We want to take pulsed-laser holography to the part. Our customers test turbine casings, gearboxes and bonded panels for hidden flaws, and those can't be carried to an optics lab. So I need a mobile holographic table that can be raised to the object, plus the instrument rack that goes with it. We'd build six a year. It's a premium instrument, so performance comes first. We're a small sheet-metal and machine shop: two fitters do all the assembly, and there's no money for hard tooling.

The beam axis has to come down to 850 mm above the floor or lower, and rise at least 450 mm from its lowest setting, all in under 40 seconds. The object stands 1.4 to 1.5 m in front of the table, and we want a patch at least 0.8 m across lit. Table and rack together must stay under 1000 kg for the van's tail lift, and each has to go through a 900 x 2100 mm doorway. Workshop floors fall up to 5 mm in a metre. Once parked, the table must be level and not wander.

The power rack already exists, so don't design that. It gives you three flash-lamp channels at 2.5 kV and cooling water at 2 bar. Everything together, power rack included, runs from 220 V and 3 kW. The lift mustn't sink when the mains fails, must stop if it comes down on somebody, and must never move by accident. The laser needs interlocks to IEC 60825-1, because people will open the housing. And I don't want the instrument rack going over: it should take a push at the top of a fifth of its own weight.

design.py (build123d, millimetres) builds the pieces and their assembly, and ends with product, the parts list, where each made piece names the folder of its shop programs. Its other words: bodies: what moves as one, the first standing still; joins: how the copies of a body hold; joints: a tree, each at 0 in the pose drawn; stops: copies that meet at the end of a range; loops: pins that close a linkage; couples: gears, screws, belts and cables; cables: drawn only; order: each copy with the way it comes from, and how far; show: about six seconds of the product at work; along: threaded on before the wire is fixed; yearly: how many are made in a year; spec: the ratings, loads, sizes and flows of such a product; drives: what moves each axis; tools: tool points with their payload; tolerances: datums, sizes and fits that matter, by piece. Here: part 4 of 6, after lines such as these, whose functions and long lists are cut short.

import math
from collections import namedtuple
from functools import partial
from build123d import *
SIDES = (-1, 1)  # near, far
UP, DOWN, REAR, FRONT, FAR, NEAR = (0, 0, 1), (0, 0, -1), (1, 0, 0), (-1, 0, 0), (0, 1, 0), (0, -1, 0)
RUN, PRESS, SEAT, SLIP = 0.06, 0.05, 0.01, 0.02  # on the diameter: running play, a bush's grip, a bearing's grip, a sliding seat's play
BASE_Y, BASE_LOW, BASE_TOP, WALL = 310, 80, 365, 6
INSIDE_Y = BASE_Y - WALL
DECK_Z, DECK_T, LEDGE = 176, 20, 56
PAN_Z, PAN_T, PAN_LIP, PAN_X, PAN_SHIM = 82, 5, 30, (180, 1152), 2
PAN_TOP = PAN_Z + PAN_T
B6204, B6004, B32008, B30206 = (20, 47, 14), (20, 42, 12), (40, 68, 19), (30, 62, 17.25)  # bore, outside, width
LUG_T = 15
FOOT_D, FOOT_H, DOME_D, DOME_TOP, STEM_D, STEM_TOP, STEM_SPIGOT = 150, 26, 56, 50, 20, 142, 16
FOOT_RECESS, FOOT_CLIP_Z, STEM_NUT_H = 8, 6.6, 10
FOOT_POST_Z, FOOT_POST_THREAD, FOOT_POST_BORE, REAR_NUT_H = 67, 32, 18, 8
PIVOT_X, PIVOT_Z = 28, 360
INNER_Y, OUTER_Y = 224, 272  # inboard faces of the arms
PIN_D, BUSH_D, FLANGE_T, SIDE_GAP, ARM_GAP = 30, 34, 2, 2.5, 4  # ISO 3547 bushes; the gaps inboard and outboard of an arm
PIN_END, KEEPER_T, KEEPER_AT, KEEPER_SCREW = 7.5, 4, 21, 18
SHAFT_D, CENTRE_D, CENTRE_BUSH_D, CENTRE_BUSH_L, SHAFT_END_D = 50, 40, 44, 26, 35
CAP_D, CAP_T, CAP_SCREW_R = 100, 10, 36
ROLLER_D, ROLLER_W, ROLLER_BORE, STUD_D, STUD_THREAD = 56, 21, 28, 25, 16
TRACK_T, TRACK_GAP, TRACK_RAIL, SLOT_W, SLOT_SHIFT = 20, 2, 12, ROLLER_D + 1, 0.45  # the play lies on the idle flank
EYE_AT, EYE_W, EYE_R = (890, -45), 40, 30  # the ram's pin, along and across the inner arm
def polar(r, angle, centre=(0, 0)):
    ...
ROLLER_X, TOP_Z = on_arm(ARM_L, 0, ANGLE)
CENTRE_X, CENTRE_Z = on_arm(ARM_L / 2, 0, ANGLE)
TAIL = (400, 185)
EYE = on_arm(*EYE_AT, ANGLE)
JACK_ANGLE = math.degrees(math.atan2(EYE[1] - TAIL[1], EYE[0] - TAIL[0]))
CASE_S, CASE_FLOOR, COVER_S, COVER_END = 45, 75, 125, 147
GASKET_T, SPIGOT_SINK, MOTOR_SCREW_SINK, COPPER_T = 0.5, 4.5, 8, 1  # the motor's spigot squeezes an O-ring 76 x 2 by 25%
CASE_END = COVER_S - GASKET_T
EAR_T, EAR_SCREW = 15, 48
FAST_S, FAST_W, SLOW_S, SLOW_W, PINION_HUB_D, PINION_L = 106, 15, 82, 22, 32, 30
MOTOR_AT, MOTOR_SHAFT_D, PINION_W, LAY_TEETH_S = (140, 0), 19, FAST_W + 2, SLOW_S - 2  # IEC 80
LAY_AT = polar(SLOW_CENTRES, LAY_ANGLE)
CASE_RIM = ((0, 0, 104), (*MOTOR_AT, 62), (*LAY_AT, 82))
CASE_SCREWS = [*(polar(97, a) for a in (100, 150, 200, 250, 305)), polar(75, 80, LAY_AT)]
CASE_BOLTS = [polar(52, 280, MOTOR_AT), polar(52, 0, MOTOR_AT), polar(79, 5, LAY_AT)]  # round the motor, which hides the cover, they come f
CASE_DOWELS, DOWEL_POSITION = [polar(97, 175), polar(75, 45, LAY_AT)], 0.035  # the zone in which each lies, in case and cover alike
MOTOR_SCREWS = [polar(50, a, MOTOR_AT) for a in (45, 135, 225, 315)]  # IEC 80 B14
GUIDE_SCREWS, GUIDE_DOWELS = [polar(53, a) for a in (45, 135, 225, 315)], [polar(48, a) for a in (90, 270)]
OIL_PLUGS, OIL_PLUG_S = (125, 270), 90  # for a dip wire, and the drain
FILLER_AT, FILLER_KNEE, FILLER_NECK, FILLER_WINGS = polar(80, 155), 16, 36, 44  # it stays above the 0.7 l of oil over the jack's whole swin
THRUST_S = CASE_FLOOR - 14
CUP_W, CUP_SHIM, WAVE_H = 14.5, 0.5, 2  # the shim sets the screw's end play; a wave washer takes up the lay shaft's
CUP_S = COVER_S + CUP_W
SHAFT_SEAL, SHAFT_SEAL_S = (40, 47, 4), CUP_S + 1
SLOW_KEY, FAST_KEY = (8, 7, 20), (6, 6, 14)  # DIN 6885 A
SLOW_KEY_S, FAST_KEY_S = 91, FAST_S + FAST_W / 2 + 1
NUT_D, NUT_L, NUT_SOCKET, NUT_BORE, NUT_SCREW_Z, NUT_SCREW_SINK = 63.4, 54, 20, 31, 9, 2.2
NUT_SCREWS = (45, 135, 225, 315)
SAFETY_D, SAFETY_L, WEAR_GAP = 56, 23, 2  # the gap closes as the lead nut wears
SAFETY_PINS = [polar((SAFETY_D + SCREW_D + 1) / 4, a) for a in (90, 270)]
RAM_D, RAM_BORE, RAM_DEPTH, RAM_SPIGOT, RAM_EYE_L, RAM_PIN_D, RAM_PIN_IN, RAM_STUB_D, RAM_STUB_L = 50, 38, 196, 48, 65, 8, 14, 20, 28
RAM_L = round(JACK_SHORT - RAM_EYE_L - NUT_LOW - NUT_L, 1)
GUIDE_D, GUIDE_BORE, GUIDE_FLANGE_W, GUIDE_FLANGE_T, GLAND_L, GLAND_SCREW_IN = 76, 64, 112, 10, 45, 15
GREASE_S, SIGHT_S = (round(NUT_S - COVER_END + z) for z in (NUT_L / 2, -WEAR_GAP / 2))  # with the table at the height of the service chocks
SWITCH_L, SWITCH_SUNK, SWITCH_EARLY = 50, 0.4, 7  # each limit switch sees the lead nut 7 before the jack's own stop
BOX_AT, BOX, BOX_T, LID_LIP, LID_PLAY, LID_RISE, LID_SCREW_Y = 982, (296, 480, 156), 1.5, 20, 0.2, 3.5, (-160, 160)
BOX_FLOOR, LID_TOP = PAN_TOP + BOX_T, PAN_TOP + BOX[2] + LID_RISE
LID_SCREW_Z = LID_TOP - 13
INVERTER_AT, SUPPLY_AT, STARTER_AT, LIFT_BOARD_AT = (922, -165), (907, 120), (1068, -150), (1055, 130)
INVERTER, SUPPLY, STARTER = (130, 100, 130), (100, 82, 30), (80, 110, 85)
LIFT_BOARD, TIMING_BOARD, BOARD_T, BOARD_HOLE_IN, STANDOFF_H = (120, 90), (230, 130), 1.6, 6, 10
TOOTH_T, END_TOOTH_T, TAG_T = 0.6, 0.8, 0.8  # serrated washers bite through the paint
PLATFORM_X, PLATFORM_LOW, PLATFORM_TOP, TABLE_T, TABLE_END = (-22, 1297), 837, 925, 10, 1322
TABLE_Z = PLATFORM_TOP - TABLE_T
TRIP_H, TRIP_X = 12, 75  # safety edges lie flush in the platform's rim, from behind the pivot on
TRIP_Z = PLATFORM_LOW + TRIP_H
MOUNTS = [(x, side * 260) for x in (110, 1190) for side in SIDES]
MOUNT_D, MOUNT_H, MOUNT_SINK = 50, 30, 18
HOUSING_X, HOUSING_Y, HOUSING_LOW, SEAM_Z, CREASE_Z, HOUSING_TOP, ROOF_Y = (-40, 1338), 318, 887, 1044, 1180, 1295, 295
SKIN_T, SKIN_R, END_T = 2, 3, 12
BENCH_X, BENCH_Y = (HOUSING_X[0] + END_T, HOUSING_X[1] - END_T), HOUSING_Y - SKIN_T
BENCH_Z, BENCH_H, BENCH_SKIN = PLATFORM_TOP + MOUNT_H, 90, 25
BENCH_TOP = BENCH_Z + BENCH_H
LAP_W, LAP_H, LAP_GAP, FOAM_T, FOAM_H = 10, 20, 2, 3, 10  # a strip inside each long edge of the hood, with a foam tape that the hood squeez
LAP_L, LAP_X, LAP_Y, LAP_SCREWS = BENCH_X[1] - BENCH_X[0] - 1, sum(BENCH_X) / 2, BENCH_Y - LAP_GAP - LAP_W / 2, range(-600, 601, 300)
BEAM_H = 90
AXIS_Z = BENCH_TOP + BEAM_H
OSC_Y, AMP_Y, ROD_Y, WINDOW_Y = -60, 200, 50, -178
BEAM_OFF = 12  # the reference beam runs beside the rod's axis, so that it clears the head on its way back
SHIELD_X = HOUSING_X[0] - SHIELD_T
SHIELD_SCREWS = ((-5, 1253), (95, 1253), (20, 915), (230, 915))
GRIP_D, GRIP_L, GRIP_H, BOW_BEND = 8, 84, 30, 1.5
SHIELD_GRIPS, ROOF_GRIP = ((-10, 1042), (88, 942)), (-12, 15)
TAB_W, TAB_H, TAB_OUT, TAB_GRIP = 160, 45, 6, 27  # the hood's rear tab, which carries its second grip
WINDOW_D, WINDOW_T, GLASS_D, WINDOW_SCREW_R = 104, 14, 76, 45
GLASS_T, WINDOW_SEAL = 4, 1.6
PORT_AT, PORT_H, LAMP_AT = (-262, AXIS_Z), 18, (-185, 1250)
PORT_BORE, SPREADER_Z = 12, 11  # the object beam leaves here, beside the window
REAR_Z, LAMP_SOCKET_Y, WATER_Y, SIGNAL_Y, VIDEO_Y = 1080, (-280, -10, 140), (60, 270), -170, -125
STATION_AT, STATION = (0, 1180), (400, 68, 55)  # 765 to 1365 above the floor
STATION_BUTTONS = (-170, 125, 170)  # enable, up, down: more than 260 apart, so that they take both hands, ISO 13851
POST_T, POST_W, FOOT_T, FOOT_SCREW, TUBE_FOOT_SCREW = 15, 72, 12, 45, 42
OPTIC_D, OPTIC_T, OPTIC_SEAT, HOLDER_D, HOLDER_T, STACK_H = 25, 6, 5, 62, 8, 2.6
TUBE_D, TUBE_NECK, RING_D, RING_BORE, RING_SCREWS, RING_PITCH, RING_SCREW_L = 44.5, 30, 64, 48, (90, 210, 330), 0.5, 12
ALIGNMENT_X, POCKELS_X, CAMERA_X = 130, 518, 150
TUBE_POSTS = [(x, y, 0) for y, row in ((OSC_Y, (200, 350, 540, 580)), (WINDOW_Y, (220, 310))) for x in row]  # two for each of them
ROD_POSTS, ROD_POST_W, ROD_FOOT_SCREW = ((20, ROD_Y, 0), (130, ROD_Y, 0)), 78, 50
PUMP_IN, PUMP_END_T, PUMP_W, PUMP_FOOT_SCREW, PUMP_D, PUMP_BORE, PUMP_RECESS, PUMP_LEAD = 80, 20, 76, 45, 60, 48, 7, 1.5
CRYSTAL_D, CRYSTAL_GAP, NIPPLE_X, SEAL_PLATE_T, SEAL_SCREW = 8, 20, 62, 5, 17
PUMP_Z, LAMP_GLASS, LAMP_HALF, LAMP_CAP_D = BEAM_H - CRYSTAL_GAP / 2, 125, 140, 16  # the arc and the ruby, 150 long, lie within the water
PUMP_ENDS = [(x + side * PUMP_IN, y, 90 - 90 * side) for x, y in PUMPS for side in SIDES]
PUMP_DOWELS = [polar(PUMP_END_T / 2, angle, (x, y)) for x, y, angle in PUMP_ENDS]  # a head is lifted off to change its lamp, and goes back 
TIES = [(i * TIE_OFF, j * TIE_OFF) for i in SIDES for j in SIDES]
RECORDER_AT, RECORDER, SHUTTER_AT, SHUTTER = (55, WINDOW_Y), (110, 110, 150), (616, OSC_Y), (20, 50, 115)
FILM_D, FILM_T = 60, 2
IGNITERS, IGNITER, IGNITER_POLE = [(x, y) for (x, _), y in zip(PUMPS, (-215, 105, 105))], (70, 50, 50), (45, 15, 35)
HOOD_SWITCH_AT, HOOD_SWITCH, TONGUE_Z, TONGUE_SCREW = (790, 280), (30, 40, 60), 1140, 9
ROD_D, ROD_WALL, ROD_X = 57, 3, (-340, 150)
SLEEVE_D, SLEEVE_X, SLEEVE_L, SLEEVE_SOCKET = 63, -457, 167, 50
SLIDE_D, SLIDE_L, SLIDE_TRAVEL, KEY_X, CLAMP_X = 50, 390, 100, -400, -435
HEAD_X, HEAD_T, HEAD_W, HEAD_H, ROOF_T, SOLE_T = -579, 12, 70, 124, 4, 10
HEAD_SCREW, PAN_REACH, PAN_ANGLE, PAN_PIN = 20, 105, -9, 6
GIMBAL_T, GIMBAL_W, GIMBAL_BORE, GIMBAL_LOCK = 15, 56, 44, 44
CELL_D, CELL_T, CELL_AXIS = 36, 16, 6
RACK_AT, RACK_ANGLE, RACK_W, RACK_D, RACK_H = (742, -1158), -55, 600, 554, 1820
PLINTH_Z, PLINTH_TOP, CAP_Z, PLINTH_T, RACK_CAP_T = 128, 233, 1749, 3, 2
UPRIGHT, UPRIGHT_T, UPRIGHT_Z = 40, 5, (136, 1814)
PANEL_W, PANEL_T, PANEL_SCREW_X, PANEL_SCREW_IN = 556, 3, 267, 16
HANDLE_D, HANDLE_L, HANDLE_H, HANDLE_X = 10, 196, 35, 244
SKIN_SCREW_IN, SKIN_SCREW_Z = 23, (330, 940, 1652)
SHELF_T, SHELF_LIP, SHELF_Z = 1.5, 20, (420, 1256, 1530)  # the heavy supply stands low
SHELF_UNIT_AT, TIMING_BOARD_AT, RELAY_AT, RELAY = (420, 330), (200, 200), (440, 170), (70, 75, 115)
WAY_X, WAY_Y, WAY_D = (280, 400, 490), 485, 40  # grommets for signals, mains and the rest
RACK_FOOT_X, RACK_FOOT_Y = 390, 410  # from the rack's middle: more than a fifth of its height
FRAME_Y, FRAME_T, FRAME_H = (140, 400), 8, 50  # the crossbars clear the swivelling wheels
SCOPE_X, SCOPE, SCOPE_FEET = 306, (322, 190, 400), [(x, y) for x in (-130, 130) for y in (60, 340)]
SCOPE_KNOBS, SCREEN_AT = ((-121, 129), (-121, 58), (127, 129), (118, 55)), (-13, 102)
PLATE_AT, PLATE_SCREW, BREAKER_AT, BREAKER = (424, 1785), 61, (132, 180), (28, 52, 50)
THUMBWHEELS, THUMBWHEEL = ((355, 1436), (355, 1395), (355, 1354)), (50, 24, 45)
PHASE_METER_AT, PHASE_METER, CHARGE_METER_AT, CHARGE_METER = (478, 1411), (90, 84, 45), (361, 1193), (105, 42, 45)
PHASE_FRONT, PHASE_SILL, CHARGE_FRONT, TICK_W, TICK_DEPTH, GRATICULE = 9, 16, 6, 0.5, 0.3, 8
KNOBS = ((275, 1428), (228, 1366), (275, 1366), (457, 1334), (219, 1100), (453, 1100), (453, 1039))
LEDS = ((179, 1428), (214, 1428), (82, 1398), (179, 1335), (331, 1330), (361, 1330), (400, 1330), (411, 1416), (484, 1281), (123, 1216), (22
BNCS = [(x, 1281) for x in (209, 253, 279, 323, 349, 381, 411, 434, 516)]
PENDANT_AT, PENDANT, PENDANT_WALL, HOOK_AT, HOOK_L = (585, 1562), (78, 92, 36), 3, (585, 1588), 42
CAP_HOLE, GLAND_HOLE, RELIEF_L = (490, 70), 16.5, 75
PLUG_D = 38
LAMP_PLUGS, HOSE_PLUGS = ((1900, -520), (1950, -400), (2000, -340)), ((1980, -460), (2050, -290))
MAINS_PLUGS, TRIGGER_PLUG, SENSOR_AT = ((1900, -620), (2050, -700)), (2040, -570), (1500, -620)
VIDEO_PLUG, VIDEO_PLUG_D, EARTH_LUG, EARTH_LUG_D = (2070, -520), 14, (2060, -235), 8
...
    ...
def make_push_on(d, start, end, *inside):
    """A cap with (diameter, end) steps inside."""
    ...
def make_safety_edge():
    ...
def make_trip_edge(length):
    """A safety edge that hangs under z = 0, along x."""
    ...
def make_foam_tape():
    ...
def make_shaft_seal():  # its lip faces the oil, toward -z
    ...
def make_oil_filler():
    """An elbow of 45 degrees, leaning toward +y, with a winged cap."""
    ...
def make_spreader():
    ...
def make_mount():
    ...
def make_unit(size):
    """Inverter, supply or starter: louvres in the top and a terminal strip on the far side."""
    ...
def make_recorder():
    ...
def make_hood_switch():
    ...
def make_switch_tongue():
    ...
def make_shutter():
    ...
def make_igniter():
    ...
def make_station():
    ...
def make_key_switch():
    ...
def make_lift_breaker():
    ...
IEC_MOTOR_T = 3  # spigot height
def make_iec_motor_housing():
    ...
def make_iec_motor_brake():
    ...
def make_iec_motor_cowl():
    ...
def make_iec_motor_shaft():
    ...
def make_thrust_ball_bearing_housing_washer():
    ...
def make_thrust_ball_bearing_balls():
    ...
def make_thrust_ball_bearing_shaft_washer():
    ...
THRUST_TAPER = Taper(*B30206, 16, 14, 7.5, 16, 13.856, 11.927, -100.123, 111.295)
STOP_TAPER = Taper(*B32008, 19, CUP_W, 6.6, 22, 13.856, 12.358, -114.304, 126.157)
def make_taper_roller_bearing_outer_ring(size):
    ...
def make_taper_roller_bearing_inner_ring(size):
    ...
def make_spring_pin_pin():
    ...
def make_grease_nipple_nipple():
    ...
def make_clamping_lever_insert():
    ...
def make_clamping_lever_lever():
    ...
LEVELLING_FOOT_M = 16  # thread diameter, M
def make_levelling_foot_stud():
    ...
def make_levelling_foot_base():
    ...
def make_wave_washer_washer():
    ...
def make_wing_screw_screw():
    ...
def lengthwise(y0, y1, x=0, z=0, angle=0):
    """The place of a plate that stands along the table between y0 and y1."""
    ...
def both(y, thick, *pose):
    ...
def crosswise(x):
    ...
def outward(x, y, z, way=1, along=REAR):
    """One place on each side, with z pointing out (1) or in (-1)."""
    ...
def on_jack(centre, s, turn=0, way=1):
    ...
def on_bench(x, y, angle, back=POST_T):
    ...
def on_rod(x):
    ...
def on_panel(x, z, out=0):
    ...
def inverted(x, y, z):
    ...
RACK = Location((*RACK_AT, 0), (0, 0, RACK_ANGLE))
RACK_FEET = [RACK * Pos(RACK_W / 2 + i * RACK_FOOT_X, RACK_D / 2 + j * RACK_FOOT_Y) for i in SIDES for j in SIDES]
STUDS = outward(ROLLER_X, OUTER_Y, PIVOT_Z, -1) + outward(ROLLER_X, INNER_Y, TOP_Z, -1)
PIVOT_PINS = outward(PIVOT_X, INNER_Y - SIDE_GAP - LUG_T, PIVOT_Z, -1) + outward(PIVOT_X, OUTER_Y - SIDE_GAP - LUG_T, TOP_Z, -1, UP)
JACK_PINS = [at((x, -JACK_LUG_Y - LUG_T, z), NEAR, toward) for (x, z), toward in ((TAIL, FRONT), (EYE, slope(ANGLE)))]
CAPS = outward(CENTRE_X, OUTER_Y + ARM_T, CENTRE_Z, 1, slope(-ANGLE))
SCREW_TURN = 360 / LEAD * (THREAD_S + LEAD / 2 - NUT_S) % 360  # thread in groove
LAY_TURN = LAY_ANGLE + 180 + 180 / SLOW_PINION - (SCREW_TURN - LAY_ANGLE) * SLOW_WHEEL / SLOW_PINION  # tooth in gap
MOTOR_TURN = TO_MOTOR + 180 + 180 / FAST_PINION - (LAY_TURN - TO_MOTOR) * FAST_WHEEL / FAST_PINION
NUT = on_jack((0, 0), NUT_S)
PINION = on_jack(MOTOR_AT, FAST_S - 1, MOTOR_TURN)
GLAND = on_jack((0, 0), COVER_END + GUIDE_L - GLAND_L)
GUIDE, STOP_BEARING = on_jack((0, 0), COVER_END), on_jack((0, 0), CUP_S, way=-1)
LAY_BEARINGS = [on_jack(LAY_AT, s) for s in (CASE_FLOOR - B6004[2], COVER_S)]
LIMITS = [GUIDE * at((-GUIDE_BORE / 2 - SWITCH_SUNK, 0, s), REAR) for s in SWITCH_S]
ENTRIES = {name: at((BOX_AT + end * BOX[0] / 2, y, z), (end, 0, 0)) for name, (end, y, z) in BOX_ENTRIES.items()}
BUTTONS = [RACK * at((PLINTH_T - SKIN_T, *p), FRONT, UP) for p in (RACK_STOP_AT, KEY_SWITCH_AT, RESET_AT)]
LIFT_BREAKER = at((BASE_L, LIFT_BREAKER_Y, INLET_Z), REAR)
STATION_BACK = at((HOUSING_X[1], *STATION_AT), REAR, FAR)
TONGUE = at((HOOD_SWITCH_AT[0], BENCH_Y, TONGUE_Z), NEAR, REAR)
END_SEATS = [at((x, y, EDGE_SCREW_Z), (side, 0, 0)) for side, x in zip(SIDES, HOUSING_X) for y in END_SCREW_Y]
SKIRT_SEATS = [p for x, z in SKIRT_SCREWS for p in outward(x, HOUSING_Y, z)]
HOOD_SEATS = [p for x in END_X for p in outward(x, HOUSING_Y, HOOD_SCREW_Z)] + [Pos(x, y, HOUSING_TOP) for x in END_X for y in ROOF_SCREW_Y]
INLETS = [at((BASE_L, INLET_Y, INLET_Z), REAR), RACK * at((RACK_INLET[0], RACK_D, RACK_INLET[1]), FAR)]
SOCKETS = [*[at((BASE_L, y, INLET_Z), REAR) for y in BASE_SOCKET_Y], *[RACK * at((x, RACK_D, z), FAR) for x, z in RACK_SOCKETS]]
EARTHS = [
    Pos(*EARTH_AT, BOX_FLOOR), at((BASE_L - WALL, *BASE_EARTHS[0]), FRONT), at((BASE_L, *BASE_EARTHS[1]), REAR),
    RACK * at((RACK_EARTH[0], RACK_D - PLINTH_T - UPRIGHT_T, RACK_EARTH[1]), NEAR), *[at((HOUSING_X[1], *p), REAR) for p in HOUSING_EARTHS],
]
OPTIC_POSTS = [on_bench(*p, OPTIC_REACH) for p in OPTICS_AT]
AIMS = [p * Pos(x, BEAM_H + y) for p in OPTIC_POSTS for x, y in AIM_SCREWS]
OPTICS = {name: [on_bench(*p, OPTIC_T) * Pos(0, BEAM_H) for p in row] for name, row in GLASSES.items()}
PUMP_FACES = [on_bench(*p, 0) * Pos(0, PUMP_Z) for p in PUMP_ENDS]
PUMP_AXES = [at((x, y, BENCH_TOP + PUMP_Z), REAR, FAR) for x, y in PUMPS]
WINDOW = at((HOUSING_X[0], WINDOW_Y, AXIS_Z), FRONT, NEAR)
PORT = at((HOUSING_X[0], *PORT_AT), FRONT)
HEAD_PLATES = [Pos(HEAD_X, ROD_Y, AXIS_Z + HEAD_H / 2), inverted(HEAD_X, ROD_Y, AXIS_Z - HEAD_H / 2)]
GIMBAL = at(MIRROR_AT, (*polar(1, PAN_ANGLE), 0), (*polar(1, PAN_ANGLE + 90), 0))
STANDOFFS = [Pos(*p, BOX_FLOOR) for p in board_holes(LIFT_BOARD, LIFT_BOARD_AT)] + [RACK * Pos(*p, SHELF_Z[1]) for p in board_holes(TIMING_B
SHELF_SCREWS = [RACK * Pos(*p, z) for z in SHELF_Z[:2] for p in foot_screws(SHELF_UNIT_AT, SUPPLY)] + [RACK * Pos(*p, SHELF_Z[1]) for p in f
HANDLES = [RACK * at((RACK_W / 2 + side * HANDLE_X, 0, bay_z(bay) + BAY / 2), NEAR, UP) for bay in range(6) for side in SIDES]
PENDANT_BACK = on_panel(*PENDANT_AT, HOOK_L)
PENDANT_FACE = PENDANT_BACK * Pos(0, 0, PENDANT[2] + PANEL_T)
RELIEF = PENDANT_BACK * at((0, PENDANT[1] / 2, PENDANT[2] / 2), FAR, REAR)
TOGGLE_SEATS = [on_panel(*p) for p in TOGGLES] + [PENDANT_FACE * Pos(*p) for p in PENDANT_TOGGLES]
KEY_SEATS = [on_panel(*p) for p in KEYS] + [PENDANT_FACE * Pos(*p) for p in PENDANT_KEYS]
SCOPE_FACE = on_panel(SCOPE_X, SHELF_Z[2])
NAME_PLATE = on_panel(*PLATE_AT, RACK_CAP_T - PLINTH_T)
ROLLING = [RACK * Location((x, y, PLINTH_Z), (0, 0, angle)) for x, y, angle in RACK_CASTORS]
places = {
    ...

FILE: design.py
    "Centre spacer": outward(CENTRE_X, SPACER_Y, CENTRE_Z),
    "Centre cap": CAPS,
    "Shaft screw": [p * Pos(0, 0, CAP_T) for p in CAPS],
    "Cap screw": [p * Pos(*q, CAP_T) for p in CAPS for q in CAP_SCREWS],
    "Pivot bush": outward(PIVOT_X, INNER_Y, PIVOT_Z) + outward(PIVOT_X, OUTER_Y, TOP_Z),
    "Centre bush": outward(CENTRE_X, INNER_Y, CENTRE_Z),
    "Eye bush": [at((x, -EYE_W / 2, z), FAR) for x, z in (TAIL, EYE)],
    "Pivot pin": PIVOT_PINS,
    "Jack pin": JACK_PINS,
    "Keeper": PIVOT_PINS + JACK_PINS,
    "Keeper screw": [p * Pos(KEEPER_AT, side * KEEPER_SCREW, KEEPER_T) for p in PIVOT_PINS + JACK_PINS for side in SIDES],
    "Roller": [p * Pos(0, 0, 0.3) for p in STUDS],
    "Roller bush": [p * Pos(0, 0, 0.8) for p in STUDS],
    "Roller stud": STUDS,
    "Tail eye": [lengthwise(-EYE_W / 2, EYE_W / 2, *TAIL, JACK_ANGLE)],
    "Eye screw": [on_jack((0, side * EAR_SCREW), CASE_S - EAR_T, way=-1) for side in SIDES],
    "Gear case": [on_jack((0, 0), 0)],
    "Case gasket": [on_jack((0, 0), CASE_END)],
    "Gear cover": [on_jack((0, 0), 0)],
    "Case screw": [on_jack(p, COVER_END) for p in CASE_SCREWS],
    "Case bolt": [on_jack(p, CASE_S, way=-1) for p in CASE_BOLTS],
    "Case dowel": [on_jack(p, COVER_S - 11) for p in CASE_DOWELS] + [on_jack(p, COVER_END - 14) for p in GUIDE_DOWELS],
    "Oil plug": [on_jack((0, 0), OIL_PLUG_S) * at((*polar(CASE_RIM[0][2] - 0.5, angle), 0), (*polar(1, angle), 0)) for angle in OIL_PLUGS],
    "Oil filler": [on_jack(FILLER_AT, COVER_END)],
    "Shaft seal": [on_jack((0, 0), SHAFT_SEAL_S)],
    "Taper cup": [on_jack((0, 0), THRUST_S)],
    "Taper cone": [on_jack((0, 0), THRUST_S)],
    "Screw bearing inner ring": [STOP_BEARING],
    "Screw bearing outer ring": [STOP_BEARING],
    "Bearing shim": [on_jack((0, 0), CUP_S)],
    "Lay bearing inner ring": LAY_BEARINGS,
    "Lay bearing outer ring": LAY_BEARINGS,
    "Wave washer": [on_jack(LAY_AT, COVER_S + B6004[2])],
    "Slow wheel": [on_jack((0, 0), 0, SCREW_TURN)],
    "Fast wheel": [on_jack(LAY_AT, 0, LAY_TURN)],
    "Lay shaft": [on_jack(LAY_AT, 0, LAY_TURN)],
    "Lay spacer": [on_jack(LAY_AT, FAST_S + FAST_W + 1)],
    "Motor pinion": [PINION],
    "Pinion screw": [PINION * at((0, MOTOR_SHAFT_D / 2 + 6, PINION_L - 6), FAR)],
    "Slow key": [on_jack((0, 0), 0, SCREW_TURN) * key_plane(B30206[0], SLOW_KEY, SLOW_KEY_S).location],
    "Fast key": [on_jack(LAY_AT, 0, LAY_TURN) * key_plane(B6004[0], FAST_KEY, FAST_KEY_S).location],
    "Motor": [on_jack(MOTOR_AT, COVER_END, way=-1)],
    "Motor brake": [on_jack(MOTOR_AT, COVER_END, way=-1)],
    "Motor cowl": [on_jack(MOTOR_AT, COVER_END, way=-1)],
    "Motor shaft": [on_jack(MOTOR_AT, COVER_END, MOTOR_TURN + 90, -1)],
    "Motor seal": [on_jack(MOTOR_AT, COVER_END - (SPIGOT_SINK + IEC_MOTOR_T) / 2)],
    "Copper ring": [on_jack(p, COVER_S + MOTOR_SCREW_SINK, way=-1) for p in MOTOR_SCREWS],
    "Motor screw": [on_jack(p, COVER_S + MOTOR_SCREW_SINK - COPPER_T, way=-1) for p in MOTOR_SCREWS],
    "Lead screw": [on_jack((0, 0), 0, SCREW_TURN)],
    "Lead nut": [NUT],
    "Safety nut": [NUT * Pos(0, 0, -WEAR_GAP - SAFETY_L)],
    "Safety pin": [NUT * Pos(*p, -10) for p in SAFETY_PINS],
    "Ram": [NUT * Pos(0, 0, NUT_L)],
    "Nut screw": [NUT * at((*polar(NUT_D / 2 - NUT_SCREW_SINK, angle), NUT_L + NUT_SCREW_Z), (*polar(1, angle), 0)) for angle in NUT_SCREWS],
    "Ram eye": [lengthwise(-EYE_W / 2, EYE_W / 2, *EYE, JACK_ANGLE)],
    "Ram pin": [NUT * at((EYE_W / 2, 0, NUT_L + RAM_L + RAM_PIN_IN), REAR, UP)],
    "Guide tube": [GUIDE],
    "Guide flange": [GUIDE],
    "Flange screw": [on_jack(p, COVER_END + GUIDE_FLANGE_T) for p in GUIDE_SCREWS],
    "Gland": [GLAND],
    "Gland screw": [GLAND * at((*polar(GUIDE_D / 2, angle), GLAND_L - GLAND_SCREW_IN), (*polar(1, angle), 0)) for angle in range(0, 360, 90)],
    "Grease nipple": [GUIDE * at((0, GUIDE_D / 2, GREASE_S), FAR)],
    "Control box": [Pos(BOX_AT, 0, PAN_TOP)],
    "Box lid": [inverted(BOX_AT, 0, LID_TOP)],
    "Box screw": [at((BOX_AT + end * (BOX[0] / 2 + LID_PLAY + BOX_T), y, LID_SCREW_Z), (end, 0, 0)) for end in SIDES for y in LID_SCREW_Y],
    "Inverter": [Pos(*INVERTER_AT, BOX_FLOOR)],
    "Lift supply": [Pos(*SUPPLY_AT, BOX_FLOOR)],
    "Starter": [Pos(*STARTER_AT, BOX_FLOOR)],
    "Unit screw": [Pos(*p, BOX_FLOOR + 3) for p in PAN_UNIT_SCREWS],
    "Earth tag": [p * Pos(0, 0, TOOTH_T) for p in EARTHS],
    "Earth washer": EARTHS,
    "Box earth screw": [EARTHS[0] * Pos(0, 0, TOOTH_T + TAG_T)],
    "Earth screw": [p * Pos(0, 0, TOOTH_T + TAG_T) for p in EARTHS[1:4]],
    "Lift board": [Pos(*LIFT_BOARD_AT, BOX_FLOOR + STANDOFF_H)],
    "Timing board": [RACK * Pos(*TIMING_BOARD_AT, SHELF_Z[1] + STANDOFF_H)],
    "Standoff": STANDOFFS,
    "Board screw": [p * Pos(0, 0, STANDOFF_H + BOARD_T) for p in STANDOFFS],
    "Standoff screw": [p * inverted(0, 0, -BOX_T - PAN_T) for p in STANDOFFS[:6]],
    "Short standoff screw": [p * inverted(0, 0, -SHELF_T) for p in STANDOFFS[6:]],
    "Stop button": BUTTONS[:1],
    "Key switch": BUTTONS[1:2],
    "Reset button": BUTTONS[2:],
    "Lift breaker": [LIFT_BREAKER],
    "Button nut": [p * inverted(0, 0, -SKIN_T) for p in BUTTONS] + [LIFT_BREAKER * inverted(0, 0, -WALL)],
    "Mains inlet": INLETS,
    "Socket": SOCKETS,
    "Socket nut": [p * inverted(0, 0, -wall) for row, wall in ((INLETS[:1] + SOCKETS[:3], WALL), (INLETS[1:] + SOCKETS[3:], PLINTH_T)) for p in row],
    "Limit switch": LIMITS,
    "Limit nut": [p * inverted(0, 0, SWITCH_SUNK - (GUIDE_D - GUIDE_BORE) / 2) for p in LIMITS],
    "Platform side": both(INSIDE_Y, WALL),
    "Platform front": [crosswise(PLATFORM_X[0])],
    "Side edge": [at((PLATFORM_X[1] - 2, side * (INSIDE_Y + WALL / 2), TRIP_Z), UP, FRONT) for side in SIDES],
    "End edge": [at((x, -INSIDE_Y, z), UP, FAR) for x, z in ((PLATFORM_X[0] + WALL / 2, TRIP_Z), (END_X[1], HOUSING_LOW))],
    "Platform table": [Pos(0, 0, TABLE_Z)],
    "Platform lug": both(OUTER_Y - SIDE_GAP - LUG_T, LUG_T),
    "Upper track": both(INNER_Y - TRACK_GAP - TRACK_T, TRACK_T),
    "Rubber mount": [Pos(*p, PLATFORM_TOP) for p in MOUNTS],
    "Mount nut": [inverted(*p, TABLE_Z) for p in MOUNTS],
    "Mount screw": [Pos(*p, BENCH_TOP - MOUNT_SINK) for p in MOUNTS],
    "Bench": [Pos(0, 0, BENCH_Z)],
    "Lap strip": [at((LAP_X, side * LAP_Y, BENCH_TOP + LAP_H / 2), REAR, FAR) for side in SIDES],
    "Lap screw": [Pos(*p, BENCH_TOP + LAP_H) for p in LAP_HOLES],
    "Hood seal": [at((LAP_X, side * (BENCH_Y - LAP_GAP + FOAM_T / 2), BENCH_TOP + LAP_H / 2), REAR, FAR) for side in SIDES],
    "Front plate": [crosswise(HOUSING_X[0])],
    "Rear plate": [crosswise(BENCH_X[1])],
    "End washer": END_SEATS,
    "End screw": [p * Pos(0, 0, END_TOOTH_T) for p in END_SEATS],
    "Lift station": [STATION_BACK],
    "Lift button": [STATION_BACK * Pos(x, 0, STATION[2]) for x in STATION_BUTTONS],
    "Station stop": [STATION_BACK * Pos(0, 0, STATION[2])],
    "Station screw": [at((HOUSING_X[1] + 3, *p), REAR) for p in foot_screws(STATION_AT, STATION)],
    "Shield": [crosswise(SHIELD_X)],
    "Shield screw": [at((SHIELD_X, *p), FRONT) for p in SHIELD_SCREWS],
    "Skirt": both(BENCH_Y, SKIN_T),
    "Hood": [inverted(0, 0, HOUSING_TOP)],
    "Skirt washer": SKIRT_SEATS,
    "Skirt screw": [p * Pos(0, 0, TOOTH_T) for p in SKIRT_SEATS[:-2]],
    "Wing screw": [p * Pos(0, 0, TOOTH_T) for p in SKIRT_SEATS[-2:]],
    "Hood washer": HOOD_SEATS,
    "Hood screw": [p * Pos(0, 0, TOOTH_T) for p in HOOD_SEATS],
    "Grip": [at((SHIELD_X, *p), FRONT, UP) for p in SHIELD_GRIPS] + [at((*ROOF_GRIP, HOUSING_TOP), UP, FAR), at((TAB_X, 0, HOUSING_TOP - TAB_GRIP), REAR, FAR)],
    "Grip screw": [at((HOUSING_X[0], y, z + side * GRIP_L / 2), REAR) for y, z in SHIELD_GRIPS for side in SIDES],
    "Roof grip screw": [inverted(ROOF_GRIP[0], ROOF_GRIP[1] + side * GRIP_L / 2, HOUSING_TOP - SKIN_T) for side in SIDES] + [at((TAB_X - SKIN_T, side * GRIP_L / 2, HOUSING_TOP - TAB_GRIP), FRONT) for side in SIDES],
    "Window ring": [WINDOW],
    "Window": [WINDOW],
    "Window seal": [WINDOW * Pos(0, 0, GLASS_T + WINDOW_SEAL / 2)],
    "Window screw": [WINDOW * Pos(*p, WINDOW_T) for p in WINDOW_SCREWS],
    "Port cap": [PORT],
    "Spreader": [PORT * Pos(0, 0, SPREADER_Z)],
    "Laser lamp": [at((HOUSING_X[0], *LAMP_AT), FRONT)],
    "Housing socket": [at((HOUSING_X[1], y, REAR_Z), REAR) for y in LAMP_SOCKET_Y],
    "Signal socket": [at((HOUSING_X[1], SIGNAL_Y, REAR_Z), REAR)],
    "Video socket": [at((HOUSING_X[1], VIDEO_Y, REAR_Z), REAR)],
    "Water union": [at((HOUSING_X[1], y, REAR_Z), REAR) for y in WATER_Y],
    "Strap screw": [p * Pos(0, 0, TOOTH_T + TAG_T) for p in EARTHS[4:]],
    "Optic holder": [p * Pos(0, BEAM_H, POST_T + STACK_H) for p in OPTIC_POSTS],
    "Optic post": OPTIC_POSTS,
    "Tube post": [on_bench(*p) for p in TUBE_POSTS],
    "Rod post": [on_bench(*p) for p in ROD_POSTS],
    "Post screw": [Pos(*p, BENCH_TOP + FOOT_T) for p in POST_SCREWS],
    **OPTICS,
    "Aim screw": [p * inverted(0, 0, 0) for p in AIMS],
    "Spring stack": [p * Pos(0, 0, POST_T) for p in AIMS],
    "Tube screw": [on_bench(*p) * at((0, BEAM_H + ROD_D / 2 + 10, POST_T / 2), FAR) for p in ROD_POSTS],
    "Ring screw": [on_bench(*p) * at((*polar(TUBE_D / 2 + RING_SCREW_L, angle, (0, BEAM_H)), POST_T / 2), (*polar(1, angle), 0)) for p in TUBE_POSTS for angle in RING_SCREWS],
    "Alignment laser": [at((ALIGNMENT_X, OSC_Y, AXIS_Z), REAR)],
    "Pockels cell": [at((POCKELS_X, OSC_Y, AXIS_Z), REAR)],
    "Camera": [at((CAMERA_X, WINDOW_Y, AXIS_Z), REAR)],
    "Recorder": [Pos(*RECORDER_AT, BENCH_TOP)],
    "Recorder film": [at((RECORDER_AT[0] - RECORDER[0] / 2, WINDOW_Y, AXIS_Z), REAR)],
    "Hood switch": [Pos(*HOOD_SWITCH_AT, BENCH_TOP)],
    "Switch tongue": [TONGUE],
    "Tongue screw": [TONGUE * inverted(side * TONGUE_SCREW, 0, -SKIN_T) for side in SIDES],
    "Shutter": [Pos(*SHUTTER_AT, BENCH_TOP)],
    "Igniter": [Pos(*p, BENCH_TOP) for p in IGNITERS],
    "Bench unit screw": [Pos(*p, BENCH_TOP + 3) for p in BENCH_UNIT_SCREWS],
    "Pump end": [on_bench(*p, 0) for p in PUMP_ENDS],
    "Pump dowel": [Pos(*p, BENCH_TOP - 12) for p in PUMP_DOWELS],
    "Pump tube": PUMP_AXES,
    "Tie rod": [p * Pos(*q) for p in PUMP_AXES for q in TIES],
    "Tie screw": [p * Pos(*q, PUMP_END_T) for p in PUMP_FACES for q in TIES],

    "Seal plate": [p * Pos(0, 0, PUMP_END_T) for p in PUMP_FACES],
    "Seal screw": [p * Pos(side * SEAL_SCREW, 0, PUMP_END_T + SEAL_PLATE_T) for p in PUMP_FACES for side in SIDES],
    "Tube seal": [p * Pos(0, 0, PUMP_SEAL_Z - PUMP_IN) for p in PUMP_FACES],
    "Crystal seal": [p * Pos(*q, PUMP_END_T - 1.25) for p in PUMP_FACES for q in CRYSTALS],
    "Flash lamp": [p * Pos(*CRYSTALS[0]) for p in PUMP_AXES],
    "Lamp cap": [p * Pos(*CRYSTALS[0], -PUMP_IN) for p in PUMP_FACES],
    "Laser rod": [p * Pos(*CRYSTALS[1]) for p in PUMP_AXES],
    "Hose nipple": [p * at((0, PUMP_D / 2, side * NIPPLE_X), FAR) for p in PUMP_AXES for side in SIDES],
    "Rod tube": [on_rod(ROD_X[0])],
    "Rod collar": [on_rod(SHIELD_X - 15)],
    "Rod sleeve": [on_rod(SLEEVE_X)],
    "Slide tube": [on_rod(HEAD_X)],
    "Collar screw": [on_rod(SHIELD_X - 7.5) * at((0, ROD_D / 2 + 5, 0), FAR)],
    "Key screw": [on_rod(KEY_X) * at((SLEEVE_D / 2, 0, 0), REAR)],
    "Rod clamp": [on_rod(CLAMP_X) * at((0, SLIDE_D / 2 + 12, 0), FAR)],
    "Head back": [at((HEAD_X, ROD_Y, AXIS_Z), REAR, FAR)],
    "Head roof": HEAD_PLATES[:1],
    "Head sole": HEAD_PLATES[1:],
    "Head screw": [on_rod(HEAD_X + HEAD_T / 2) * at((0, SLIDE_D / 2 + 10, 0), FAR)],
    "Roof screw": [HEAD_PLATES[0] * Pos(HEAD_T / 2, side * HEAD_SCREW, ROOF_T) for side in SIDES],
    "Sole screw": [HEAD_PLATES[1] * Pos(HEAD_T / 2, side * HEAD_SCREW, SOLE_T) for side in SIDES],
    "Pan pin": [p * Pos(-PAN_REACH, hand * BEAM_OFF, thick - 32) for p, hand, thick in zip(HEAD_PLATES, SIDES, (ROOF_T, SOLE_T))],
    "Gimbal": [GIMBAL * Pos(0, 0, -GIMBAL_T / 2)],
    "Pan lock": [GIMBAL * inverted(0, end * GIMBAL_LOCK, -PAN_PIN / 2 - 20) for end in SIDES],
    "Mirror cell": [GIMBAL * Pos(0, 0, -CELL_AXIS)],
    "Head mirror": [GIMBAL * Pos(0, 0, CELL_T - 4 - CELL_AXIS)],
    "Tilt knob": [GIMBAL * at((side * CELL_D / 2, 0, 0), (side, 0, 0)) for side in SIDES],
    "Tilt washer": [GIMBAL * at((side * (GIMBAL_W / 2 + 0.05), 0, 0), (side, 0, 0)) for side in SIDES],
    "Plinth": [RACK * Pos(RACK_W / 2, RACK_D / 2, PLINTH_Z)],
    "Rack crossbar": [RACK * lengthwise(y, y + FRAME_T, RACK_W / 2) for y in FRAME_Y],
    "Rack rail": [RACK * crosswise(RACK_W / 2 + side * RACK_FOOT_X - FRAME_T / 2) for side in SIDES],
    "Rack post": [p * Pos(0, 0, FOOT_POST_Z) for p in RACK_FEET],
    "Rack cap": [RACK * inverted(RACK_W / 2, RACK_D / 2, RACK_H)],
    "Left upright": [RACK * Pos(PLINTH_T, PLINTH_T)],
    "Right upright": [RACK * Location((RACK_W - PLINTH_T, PLINTH_T, 0), (0, 0, 90))],
    "Back upright": [RACK * Location((x, RACK_D - PLINTH_T, 0), (0, 0, angle)) for x, angle in ((PLINTH_T, -90), (RACK_W - PLINTH_T, 180))],
    "Shelf": [RACK * inverted(RACK_W / 2, RACK_D / 2, z) for z in SHELF_Z],
    "Grommet": [RACK * Pos(x, WAY_Y, z) for z in SHELF_Z for x in WAY_X],
    "Stop side": [RACK * crosswise(PLINTH_T - SKIN_T)],
    "Rack side": [RACK * crosswise(RACK_W - PLINTH_T)],
    "Rack back": [RACK * lengthwise(RACK_D - PLINTH_T, RACK_D - PLINTH_T + PANEL_T)],
    "Side screw": [RACK * at((RACK_W / 2 + side * (RACK_W / 2 - PLINTH_T + SKIN_T), y, z), (side, 0, 0)) for side in SIDES for y in (SKIN_SCREW_IN, RACK_D - SKIN_SCREW_IN) for z in SKIN_SCREW_Z],
    "Back screw": [RACK * at((x, RACK_D - PLINTH_T + PANEL_T, z), FAR) for x in (SKIN_SCREW_IN, RACK_W - SKIN_SCREW_IN) for z in SKIN_SCREW_Z],
    "Blank panel": [on_panel(RACK_W / 2, bay_z(bay), -PANEL_T) for bay in range(3)],
    "Recorder panel": [on_panel(RACK_W / 2, bay_z(3), -PANEL_T)],
    "Timing panel": [on_panel(RACK_W / 2, bay_z(4), -PANEL_T)],
    "Scope panel": [on_panel(RACK_W / 2, bay_z(5), -PANEL_T)],
    "Panel screw": [on_panel(RACK_W / 2 + side * PANEL_SCREW_X, z) for z in PANEL_SCREW_Z for side in SIDES],
    "Handle": HANDLES,
    "Handle screw": [p * inverted(end * HANDLE_L / 2, 0, -PANEL_T) for p in HANDLES for end in SIDES],
    "Name plate": [NAME_PLATE],
    "Plate screw": [NAME_PLATE * Pos(side * PLATE_SCREW, 0, 1) for side in SIDES],
    "Castor head": ROLLING[:2],
    "Castor fork": ROLLING[:2],
    "Castor wheel": ROLLING[:2],
    "Rear castor head": ROLLING[2:],
    "Rear castor fork": ROLLING[2:],  # with a brake
    "Rear castor wheel": ROLLING[2:],
    "Castor nut": [p * Pos(0, 0, PLINTH_T) for p in ROLLING],
    "Oscilloscope": [SCOPE_FACE],
    "Scope screen": [SCOPE_FACE * Pos(*SCREEN_AT, 6)],
    "Scope knob": [SCOPE_FACE * Pos(*p, 2) for p in SCOPE_KNOBS],
    "Scope screw": [RACK * inverted(SCOPE_X + x, y, SHELF_Z[2] - SHELF_T) for x, y in SCOPE_FEET],
    "Recorder supply": [RACK * Pos(*SHELF_UNIT_AT, SHELF_Z[0])],
    "Timing supply": [RACK * Pos(*SHELF_UNIT_AT, SHELF_Z[1])],
    "Safety relay": [RACK * Pos(*RELAY_AT, SHELF_Z[1])],
    "Shelf screw": [p * Pos(0, 0, 3) for p in SHELF_SCREWS],
    "Shelf nut": [p * inverted(0, 0, -SHELF_T) for p in SHELF_SCREWS],
    "Breaker": [on_panel(*BREAKER_AT)],
    "Thumbwheel": [on_panel(*p) for p in THUMBWHEELS],
    "Phase meter": [on_panel(*PHASE_METER_AT)],
    "Phase dial": [on_panel(*PHASE_METER_AT, PHASE_FRONT - 1)],
    "Charge meter": [on_panel(*CHARGE_METER_AT)],
    "Rotary switch": [on_panel(*p) for p in KNOBS],
    "Switch nut": [on_panel(*p) for p in KNOBS],
    "Knob": [on_panel(*p, 1) for p in KNOBS],
    "Pilot lamp": [on_panel(*p) for p in LEDS],
    "Coax socket": [on_panel(*p) for p in BNCS],
    "Lamp nut": [on_panel(*p, -PANEL_T - 2) for p in LEDS],
    "Coax nut": [on_panel(*p, -PANEL_T - 2) for p in BNCS],
    "Toggle": TOGGLE_SEATS,
    "Toggle nut": TOGGLE_SEATS,
    "Toggle cap": TOGGLE_SEATS[-2:],
    "Key": KEY_SEATS[:-1],
    "Start key": KEY_SEATS[-1:],
    "Key nut": KEY_SEATS,
    "Pendant hook": [on_panel(*HOOK_AT, -PLINTH_T)],
    "Hook nut": [on_panel(*HOOK_AT, -PLINTH_T - UPRIGHT_T - 4.7)],
    "Pendant case": [PENDANT_BACK],
    "Pendant lid": [PENDANT_BACK * Pos(0, 0, PENDANT[2])],
    "Lid screw": [PENDANT_FACE * Pos(*p) for p in PENDANT_SCREWS],
    "Cord grip": [RACK * at((*CAP_HOLE, RACK_H - RACK_CAP_T), DOWN), *ENTRIES.values()],
    "Cord grip nut": [RACK * Pos(*CAP_HOLE, RACK_H), RELIEF * inverted(0, 0, -PENDANT_WALL), *[p * inverted(0, 0, -BOX_T) for p in ENTRIES.values()]],
    "Bend relief": [RELIEF],
    "Trigger plug": [at((*TRIGGER_PLUG, 13.5), REAR)],
    "Video plug": [at((*VIDEO_PLUG, VIDEO_PLUG_D / 2), REAR)],
    "Earth lug": [at((*EARTH_LUG, EARTH_LUG_D / 2), REAR, FAR)],
    "Lamp plug": [at((*p, PLUG_D / 2), REAR) for p in LAMP_PLUGS],
    "Hose plug": [at((*p, PLUG_D / 2), REAR) for p in HOSE_PLUGS],
    "Mains plug": [at((*p, PLUG_D / 2), REAR, FAR) for p in MAINS_PLUGS],
    "Sensor": [Pos(*SENSOR_AT, 0)],
}


def copies(name, piece):
    return [place * piece for place in places[name]]


if __name__ == "__main__":
    assembly = Compound(children=[
        *copies("Base side", make_base_side()),  # Base side
        *copies("Base front", make_base_front()),  # Base front
        *copies("Base rear", make_base_rear()),  # Base rear
        *copies("Front deck", make_front_deck()),  # Front deck
        *copies("Rear deck", make_rear_deck()),  # Rear deck
        *copies("Jack beam", make_jack_beam()),  # Jack beam
        *copies("Pivot lug", make_pivot_lug()),  # Pivot lug
        *copies("Pivot gusset", make_pivot_gusset()),  # Pivot gusset
        *copies("Tail lug", make_tail_lug()),  # Tail lug
        *copies("Lower track", make_lower_track()),  # Lower track
        *copies("Service chock", make_service_chock()),  # Service chock
        *copies("Chock screw", make_thumb_screw(6, 25)),  # Chock screw
        *copies("Floor pan", make_floor_pan()),  # Floor pan
        *copies("Pan shim", make_ring(6, 12, PAN_SHIM)),  # Pan shim
        *copies("Pan screw", make_button_screw(5, 16)),  # Pan screw
        *copies("Guard rail", make_guard_rail()),  # Guard rail
        *copies("Safety edge", make_safety_edge()),  # Safety edge
        *copies("Rail clip", make_rail_clip()),  # Rail clip
        *copies("Clip screw", make_button_screw(6, 10)),  # Clip screw
        *copies("Fork top", make_fork_top()),  # Fork top
        *copies("Fork cheek", make_fork_cheek()),  # Fork cheek
        *copies("King pin", make_king_pin()),  # King pin
        *copies("King bush", make_bush(PIN_D, BUSH_D, DECK_T)),  # King bush
        *copies("Thrust race", make_thrust_ball_bearing_shaft_washer()),  # Thrust race
        *copies("Thrust balls", make_thrust_ball_bearing_balls()),  # Thrust balls
        *copies("Thrust washer", make_thrust_ball_bearing_housing_washer()),  # Thrust washer
        *copies("Circlip", make_circlip(28.6, 3.5, 5, 1.5)),  # Circlip
        *copies("Wheel", make_wheel()),  # Wheel
        *copies("Wheel axle", make_wheel_axle()),  # Wheel axle
        *copies("Axle nut", make_lock_nut(16)),  # Axle nut
        *copies("Wheel bearing inner ring", make_inner_ring(B6204)),  # Wheel bearing inner ring
        *copies("Wheel bearing outer ring", make_outer_ring(B6204)),  # Wheel bearing outer ring
        *copies("Hub spacer", make_hub_spacer()),  # Hub spacer
        *copies("Side spacer", make_side_spacer()),  # Side spacer
        *copies("Hinge lug", make_hinge_lug()),  # Hinge lug
        *copies("Hinge gusset", make_hinge_gusset()),  # Hinge gusset
        *copies("Knuckle", make_knuckle()),  # Knuckle
        *copies("Leg", make_leg()),  # Leg
        *copies("Foot boss", make_foot_boss()),  # Foot boss
        *copies("Hinge screw", make_shoulder_screw()),  # Hinge screw
        *copies("Leg lock", make_clamping_lever_insert()),  # Leg lock
        *copies("Lock lever", make_clamping_lever_lever()),  # Lock lever
        *copies("Foot stem", make_foot_stem()),  # Foot stem
        *copies("Foot", make_foot()),  # Foot
        *copies("Foot clip", make_circlip(15.2, 2.2, 3.7, 1)),  # Foot clip
        *copies("Stem nut", make_nut(STEM_D, STEM_NUT_H)),  # Stem nut
        *copies("Foot post", make_foot_post()),  # Foot post
        *copies("Rear foot stud", make_levelling_foot_stud()),  # Rear foot stud
        *copies("Rear foot", make_levelling_foot_base()),  # Rear foot
        *copies("Rear foot nut", make_nut(LEVELLING_FOOT_M, REAR_NUT_H)),  # Rear foot nut
        *copies("Inner arm", make_inner_arm()),  # Inner arm
        *copies("Outer arm", make_outer_arm()),  # Outer arm
        *copies("Arm bolt", make_hex_bolt(10, 16)),  # Arm bolt
        *copies("Yoke", make_yoke()),  # Yoke
        *copies("Yoke lug", make_yoke_lug()),  # Yoke lug
        *copies("Yoke bolt", make_hex_bolt(12, 45)),  # Yoke bolt
        *copies("Centre shaft", make_centre_shaft()),  # Centre shaft
        *copies("Centre spacer", make_centre_spacer()),  # Centre spacer
        *copies("Centre cap", make_centre_cap()),  # Centre cap
        *copies("Shaft screw", make_sunk_screw(12, 30)),  # Shaft screw
        *copies("Cap screw", make_sunk_screw(6, 20)),  # Cap screw
        *copies("Pivot bush", make_bush(PIN_D, BUSH_D, 16, 42)),  # Pivot bush
        *copies("Centre bush", make_bush(CENTRE_D, CENTRE_BUSH_D, CENTRE_BUSH_L, 53)),  # Centre bush
        *copies("Eye bush", make_bush(PIN_D, BUSH_D, EYE_W)),  # Eye bush
        *copies("Pivot pin", make_pivot_pin()),  # Pivot pin
        *copies("Jack pin", make_jack_pin()),  # Jack pin
        *copies("Keeper", make_keeper()),  # Keeper
        *copies("Keeper screw", make_hex_bolt(6, 16)),  # Keeper screw
        *copies("Roller", make_roller()),  # Roller
        *copies("Roller bush", make_bush(STUD_D, ROLLER_BORE, ROLLER_W - 1)),  # Roller bush
        *copies("Roller stud", make_roller_stud()),  # Roller stud
        *copies("Tail eye", make_tail_eye()),  # Tail eye
        *copies("Eye screw", make_cap_screw(10, 30)),  # Eye screw
        *copies("Gear case", make_gear_case()),  # Gear case
        *copies("Case gasket", make_case_gasket()),  # Case gasket
        *copies("Gear cover", make_gear_cover()),  # Gear cover
        *copies("Case screw", make_cap_screw(6, 35)),  # Case screw
        *copies("Case bolt", make_cap_screw(8, 100)),  # Case bolt
        *copies("Case dowel", make_round((6, 24))),  # Case dowel
        *copies("Oil plug", make_set_screw(12, 10)),  # Oil plug
        *copies("Oil filler", make_oil_filler()),  # Oil filler
        *copies("Shaft seal", make_shaft_seal()),  # Shaft seal
        *copies("Taper cup", make_taper_roller_bearing_outer_ring(THRUST_TAPER)),  # Taper cup
        *copies("Taper cone", make_taper_roller_bearing_inner_ring(THRUST_TAPER)),  # Taper cone
        *copies("Screw bearing inner ring", make_taper_roller_bearing_inner_ring(STOP_TAPER)),  # Screw bearing inner ring
        *copies("Screw bearing outer ring", make_taper_roller_bearing_outer_ring(STOP_TAPER)),  # Screw bearing outer ring
        *copies("Bearing shim", make_ring(55, B32008[1], CUP_SHIM)),  # Bearing shim
        *copies("Lay bearing inner ring", make_inner_ring(B6004)),  # Lay bearing inner ring
        *copies("Lay bearing outer ring", make_outer_ring(B6004)),  # Lay bearing outer ring
        *copies("Wave washer", make_wave_washer_washer()),  # Wave washer
        *copies("Slow wheel", make_slow_wheel()),  # Slow wheel
        *copies("Fast wheel", make_fast_wheel()),  # Fast wheel
        *copies("Lay shaft", make_lay_shaft()),  # Lay shaft
        *copies("Lay spacer", make_lay_spacer()),  # Lay spacer
        *copies("Motor pinion", make_motor_pinion()),  # Motor pinion
        *copies("Pinion screw", make_set_screw(5, 6)),  # Pinion screw
        *copies("Slow key", make_key(SLOW_KEY)),  # Slow key
        *copies("Fast key", make_key(FAST_KEY)),  # Fast key
        *copies("Motor", make_iec_motor_housing()),  # Motor
        *copies("Motor brake", make_iec_motor_brake()),  # Motor brake
        *copies("Motor cowl", make_iec_motor_cowl()),  # Motor cowl
        *copies("Motor shaft", make_iec_motor_shaft()),  # Motor shaft
        *copies("Motor seal", make_o_ring(76, 2)),  # Motor seal
        *copies("Copper ring", make_ring(6.2, 10, COPPER_T)),  # Copper ring
        *copies("Motor screw", make_cap_screw(6, 25)),  # Motor screw
        *copies("Lead screw", make_lead_screw()),  # Lead screw
        *copies("Lead nut", make_lead_nut()),  # Lead nut
        *copies("Safety nut", make_safety_nut()),  # Safety nut
        *copies("Safety pin", make_round((5, 20))),  # Safety pin
        *copies("Ram", make_ram()),  # Ram
        *copies("Nut screw", make_sunk_screw(6, 10)),  # Nut screw
        *copies("Ram eye", make_ram_eye()),  # Ram eye
        *copies("Ram pin", make_spring_pin_pin()),  # Ram pin
        *copies("Guide tube", make_guide_tube()),  # Guide tube
        *copies("Guide flange", make_guide_flange()),  # Guide flange
        *copies("Flange screw", make_cap_screw(8, 25)),  # Flange screw
        *copies("Gland", make_gland()),  # Gland
        *copies("Gland screw", make_button_screw(8, 12)),  # Gland screw
        *copies("Grease nipple", make_grease_nipple_nipple()),  # Grease nipple
        *copies("Control box", make_control_box()),  # Control box
        *copies("Box lid", make_box_lid()),  # Box lid
        *copies("Box screw", make_pan_screw(4.2, 9.5)),  # Box screw
        *copies("Inverter", make_unit(INVERTER)),  # Inverter
        *copies("Lift supply", make_unit(SUPPLY)),  # Lift supply
        *copies("Starter", make_unit(STARTER)),  # Starter
        *copies("Unit screw", make_pan_screw(5, 10)),  # Unit screw
        *copies("Earth tag", make_ring(5.3, 10, TAG_T)),  # Earth tag
        *copies("Earth washer", make_ring(5.3, 10, TOOTH_T)),  # Earth washer
        *copies("Box earth screw", make_pan_screw(5, 8)),  # Box earth screw
        *copies("Earth screw", make_pan_screw(5, 6)),  # Earth screw
        *copies("Lift board", make_lift_board()),  # Lift board
        *copies("Timing board", make_timing_board()),  # Timing board
        *copies("Standoff", make_round((5.5, STANDOFF_H), bore=3)),  # Standoff
        *copies("Board screw", make_pan_screw(3, 6)),  # Board screw
        *copies("Standoff screw", make_pan_screw(3, 10)),  # Standoff screw
        *copies("Short standoff screw", make_pan_screw(3, 6)),  # Short standoff screw
        *copies("Stop button", make_round((22, 0), (29, 8), (20, 18), (40, 32), start=-45)),  # Stop button
        *copies("Key switch", make_key_switch()),  # Key switch
        *copies("Reset button", make_round((22, 0), (29, 8), (22, 12), start=-45)),  # Reset button
        *copies("Lift breaker", make_lift_breaker()),  # Lift breaker
        *copies("Button nut", make_nut(22, 3, 25)),  # Button nut
        *copies("Mains inlet", make_round((20, 0), (30, 5), (27, 26), start=-20)),  # Mains inlet
        *copies("Socket", make_round((20, 0), (27, 5), (23, 26), start=-20)),  # Socket
        *copies("Socket nut", make_nut(20, 3, 24)),  # Socket nut
        *copies("Limit switch", make_round((12, 0), start=-SWITCH_L)),  # Limit switch
        *copies("Limit nut", make_nut(12, 4, 17)),  # Limit nut
        *copies("Platform side", make_platform_side()),  # Platform side
        *copies("Platform front", make_platform_front()),  # Platform front
        *copies("Side edge", make_trip_edge(PLATFORM_X[1] - TRIP_X - 4)),  # Side edge
        *copies("End edge", make_trip_edge(2 * INSIDE_Y)),  # End edge
        *copies("Platform table", make_platform_table()),  # Platform table
        *copies("Platform lug", make_platform_lug()),  # Platform lug
        *copies("Upper track", make_upper_track()),  # Upper track
        *copies("Rubber mount", make_mount()),  # Rubber mount
        *copies("Mount nut", make_lock_nut(10)),  # Mount nut
        *copies("Mount screw", make_cap_screw(10, 80)),  # Mount screw
        *copies("Bench", make_bench()),  # Bench
        *copies("Lap strip", make_lap_strip()),  # Lap strip
        *copies("Lap screw", make_cap_screw(4, 30)),  # Lap screw
        *copies("Hood seal", make_foam_tape()),  # Hood seal
        *copies("Front plate", make_front_plate()),  # Front plate
        *copies("Rear plate", make_rear_plate()),  # Rear plate
        *copies("End washer", make_ring(8.4, 15, END_TOOTH_T)),  # End washer
        *copies("End screw", make_cap_screw(8, 25)),  # End screw
        *copies("Lift station", make_station()),  # Lift station
        *copies("Lift button", make_round((29, 8), (22, 12))),  # Lift button
        *copies("Station stop", make_round((29, 8), (20, 18), (40, 32))),  # Station stop
        *copies("Station screw", make_pan_screw(5, 12)),  # Station screw
        *copies("Shield", make_shield()),  # Shield
        *copies("Shield screw", make_button_screw(6, 25)),  # Shield screw
        *copies("Skirt", make_skirt()),  # Skirt
        *copies("Hood", make_hood()),  # Hood
        *copies("Skirt washer", make_ring(5.3, 10, TOOTH_T)),  # Skirt washer
        *copies("Skirt screw", make_button_screw(5, 12)),  # Skirt screw
        *copies("Wing screw", make_wing_screw_screw()),  # Wing screw
        *copies("Hood washer", make_ring(5.3, 10, TOOTH_T)),  # Hood washer
        *copies("Hood screw", make_button_screw(5, 12)),  # Hood screw
        *copies("Grip", make_grip()),  # Grip
        *copies("Grip screw", make_sunk_screw(5, 25)),  # Grip screw
        *copies("Roof grip screw", make_button_screw(5, 12)),  # Roof grip screw
        *copies("Window ring", make_window_ring()),  # Window ring
        *copies("Window", make_round((GLASS_D, GLASS_T))),  # Window
        *copies("Window seal", make_o_ring(73, 2)),  # Window seal
        *copies("Window screw", make_cap_screw(4, 25)),  # Window screw
        *copies("Port cap", make_port_cap()),  # Port cap
        *copies("Spreader", make_spreader()),  # Spreader
        *copies("Laser lamp", make_round((16, 0), (24, 6), (19, 15), start=-35)),  # Laser lamp
        *copies("Housing socket", make_round((20, 0), (30, 6), (25, 30), start=-26)),  # Housing socket
        *copies("Signal socket", make_round((20, 0), (27, 5), (23, 26), start=-26)),  # Signal socket
        *copies("Video socket", make_round((9.6, -END_T), (10, 0), (14, 3), (9.6, 16), start=-26)),  # Video socket
        *copies("Water union", make_round((10, -END_T - 4), (16, 0), (24, 7), (10, 30), start=-END_T - 24, bore=7)),  # Water union
        *copies("Strap screw", make_pan_screw(5, 12)),  # Strap screw
        *copies("Optic holder", make_optic_holder()),  # Optic holder
        *copies("Optic post", make_optic_post()),  # Optic post
        *copies("Tube post", make_tube_post()),  # Tube post
        *copies("Rod post", make_rod_post()),  # Rod post
        *copies("Post screw", make_cap_screw(6, 25)),  # Post screw
        *copies("Mirror", make_round((OPTIC_D, OPTIC_T))),  # Mirror
        *copies("End mirror", make_round((OPTIC_D, OPTIC_T))),  # End mirror
        *copies("Delay mirror", make_round((OPTIC_D, OPTIC_T))),  # Delay mirror
        *copies("Etalon", make_round((OPTIC_D, OPTIC_T))),  # Etalon
        *copies("Beam splitter", make_round((OPTIC_D, OPTIC_T))),  # Beam splitter
        *copies("Reference filter", make_round((OPTIC_D, OPTIC_T))),  # Reference filter
        *copies("Focusing lens", make_round((OPTIC_D, OPTIC_T))),  # Focusing lens
        *copies("Collimator", make_round((OPTIC_D, OPTIC_T))),  # Collimator
        *copies("Mode stop", make_round((OPTIC_D, OPTIC_T), bore=1.6)),  # Mode stop
        *copies("Pinhole", make_round((OPTIC_D, OPTIC_T), bore=0.3)),  # Pinhole
        *copies("Aim screw", make_cap_screw(4, 25)),  # Aim screw
        *copies("Spring stack", make_ring(4.2, 8, STACK_H)),  # Spring stack
        *copies("Tube screw", make_set_screw(6, 10)),  # Tube screw
        *copies("Ring screw", make_set_screw(6, RING_SCREW_L)),  # Ring screw
        *copies("Alignment laser", make_round((TUBE_D, 290))),  # Alignment laser
        *copies("Pockels cell", make_round((TUBE_D, 70), bore=10)),  # Pockels cell
        *copies("Camera", make_round((34, 40), (TUBE_D, 180))),  # Camera
        *copies("Recorder", make_recorder()),  # Recorder
        *copies("Recorder film", make_round((FILM_D, FILM_T))),  # Recorder film
        *copies("Hood switch", make_hood_switch()),  # Hood switch
        *copies("Switch tongue", make_switch_tongue()),  # Switch tongue
        *copies("Tongue screw", make_button_screw(5, 12)),  # Tongue screw
        *copies("Shutter", make_shutter()),  # Shutter
        *copies("Igniter", make_igniter()),  # Igniter
        *copies("Bench unit screw", make_pan_screw(5, 12)),  # Bench unit screw
        *copies("Pump end", make_pump_end()),  # Pump end
        *copies("Pump dowel", make_round((6, 24))),  # Pump dowel
        *copies("Pump tube", make_pump_tube()),  # Pump tube
        *copies("Tie rod", make_tie_rod()),  # Tie rod
        *copies("Tie screw", make_cap_screw(5, 25)),  # Tie screw
        *copies("Seal plate", make_seal_plate()),  # Seal plate
        *copies("Seal screw", make_cap_screw(4, 10)),  # Seal screw
        *copies("Tube seal", make_o_ring(PUMP_D - 3, 2)),  # Tube seal
        *copies("Crystal seal", make_o_ring(CRYSTAL_D, 2)),  # Crystal seal
        *copies("Flash lamp", make_round((4, -LAMP_GLASS), (CRYSTAL_D, LAMP_GLASS), (4, LAMP_HALF), start=-LAMP_HALF)),  # Flash lamp
        *copies("Lamp cap", make_push_on(LAMP_CAP_D, PUMP_IN + PUMP_END_T + SEAL_PLATE_T, LAMP_HALF + 5, (CRYSTAL_D - PRESS, LAMP_GLASS), (4 - PRESS, LAMP_HALF))),  # Lamp cap
        *copies("Laser rod", make_round((CRYSTAL_D, 110), start=-110)),  # Laser rod
        *copies("Hose nipple", make_round((10, 0), (15, 6), (17, 18), (10, 26), start=-6, bore=6)),  # Hose nipple
        *copies("Rod tube", make_rod_tube()),  # Rod tube
        *copies("Rod collar", make_rod_collar()),  # Rod collar
        *copies("Rod sleeve", make_rod_sleeve()),  # Rod sleeve
        *copies("Slide tube", make_slide_tube()),  # Slide tube
        *copies("Collar screw", make_set_screw(5, 5)),  # Collar screw
        *copies("Key screw", make_button_screw(6, 10)),  # Key screw
        *copies("Rod clamp", make_thumb_screw(6, 12)),  # Rod clamp
        *copies("Head back", make_head_back()),  # Head back
        *copies("Head roof", make_head_roof()),  # Head roof
        *copies("Head sole", make_head_sole()),  # Head sole
        *copies("Head screw", make_set_screw(5, 10)),  # Head screw
        *copies("Roof screw", make_sunk_screw(4, 14)),  # Roof screw
        *copies("Sole screw", make_sunk_screw(4, 20)),  # Sole screw
        *copies("Pan pin", make_round((PAN_PIN, 32))),  # Pan pin
        *copies("Gimbal", make_gimbal()),  # Gimbal
        *copies("Pan lock", make_thumb_screw(4, 20)),  # Pan lock
        *copies("Mirror cell", make_mirror_cell()),  # Mirror cell
        *copies("Head mirror", make_round((OPTIC_D, OPTIC_T))),  # Head mirror
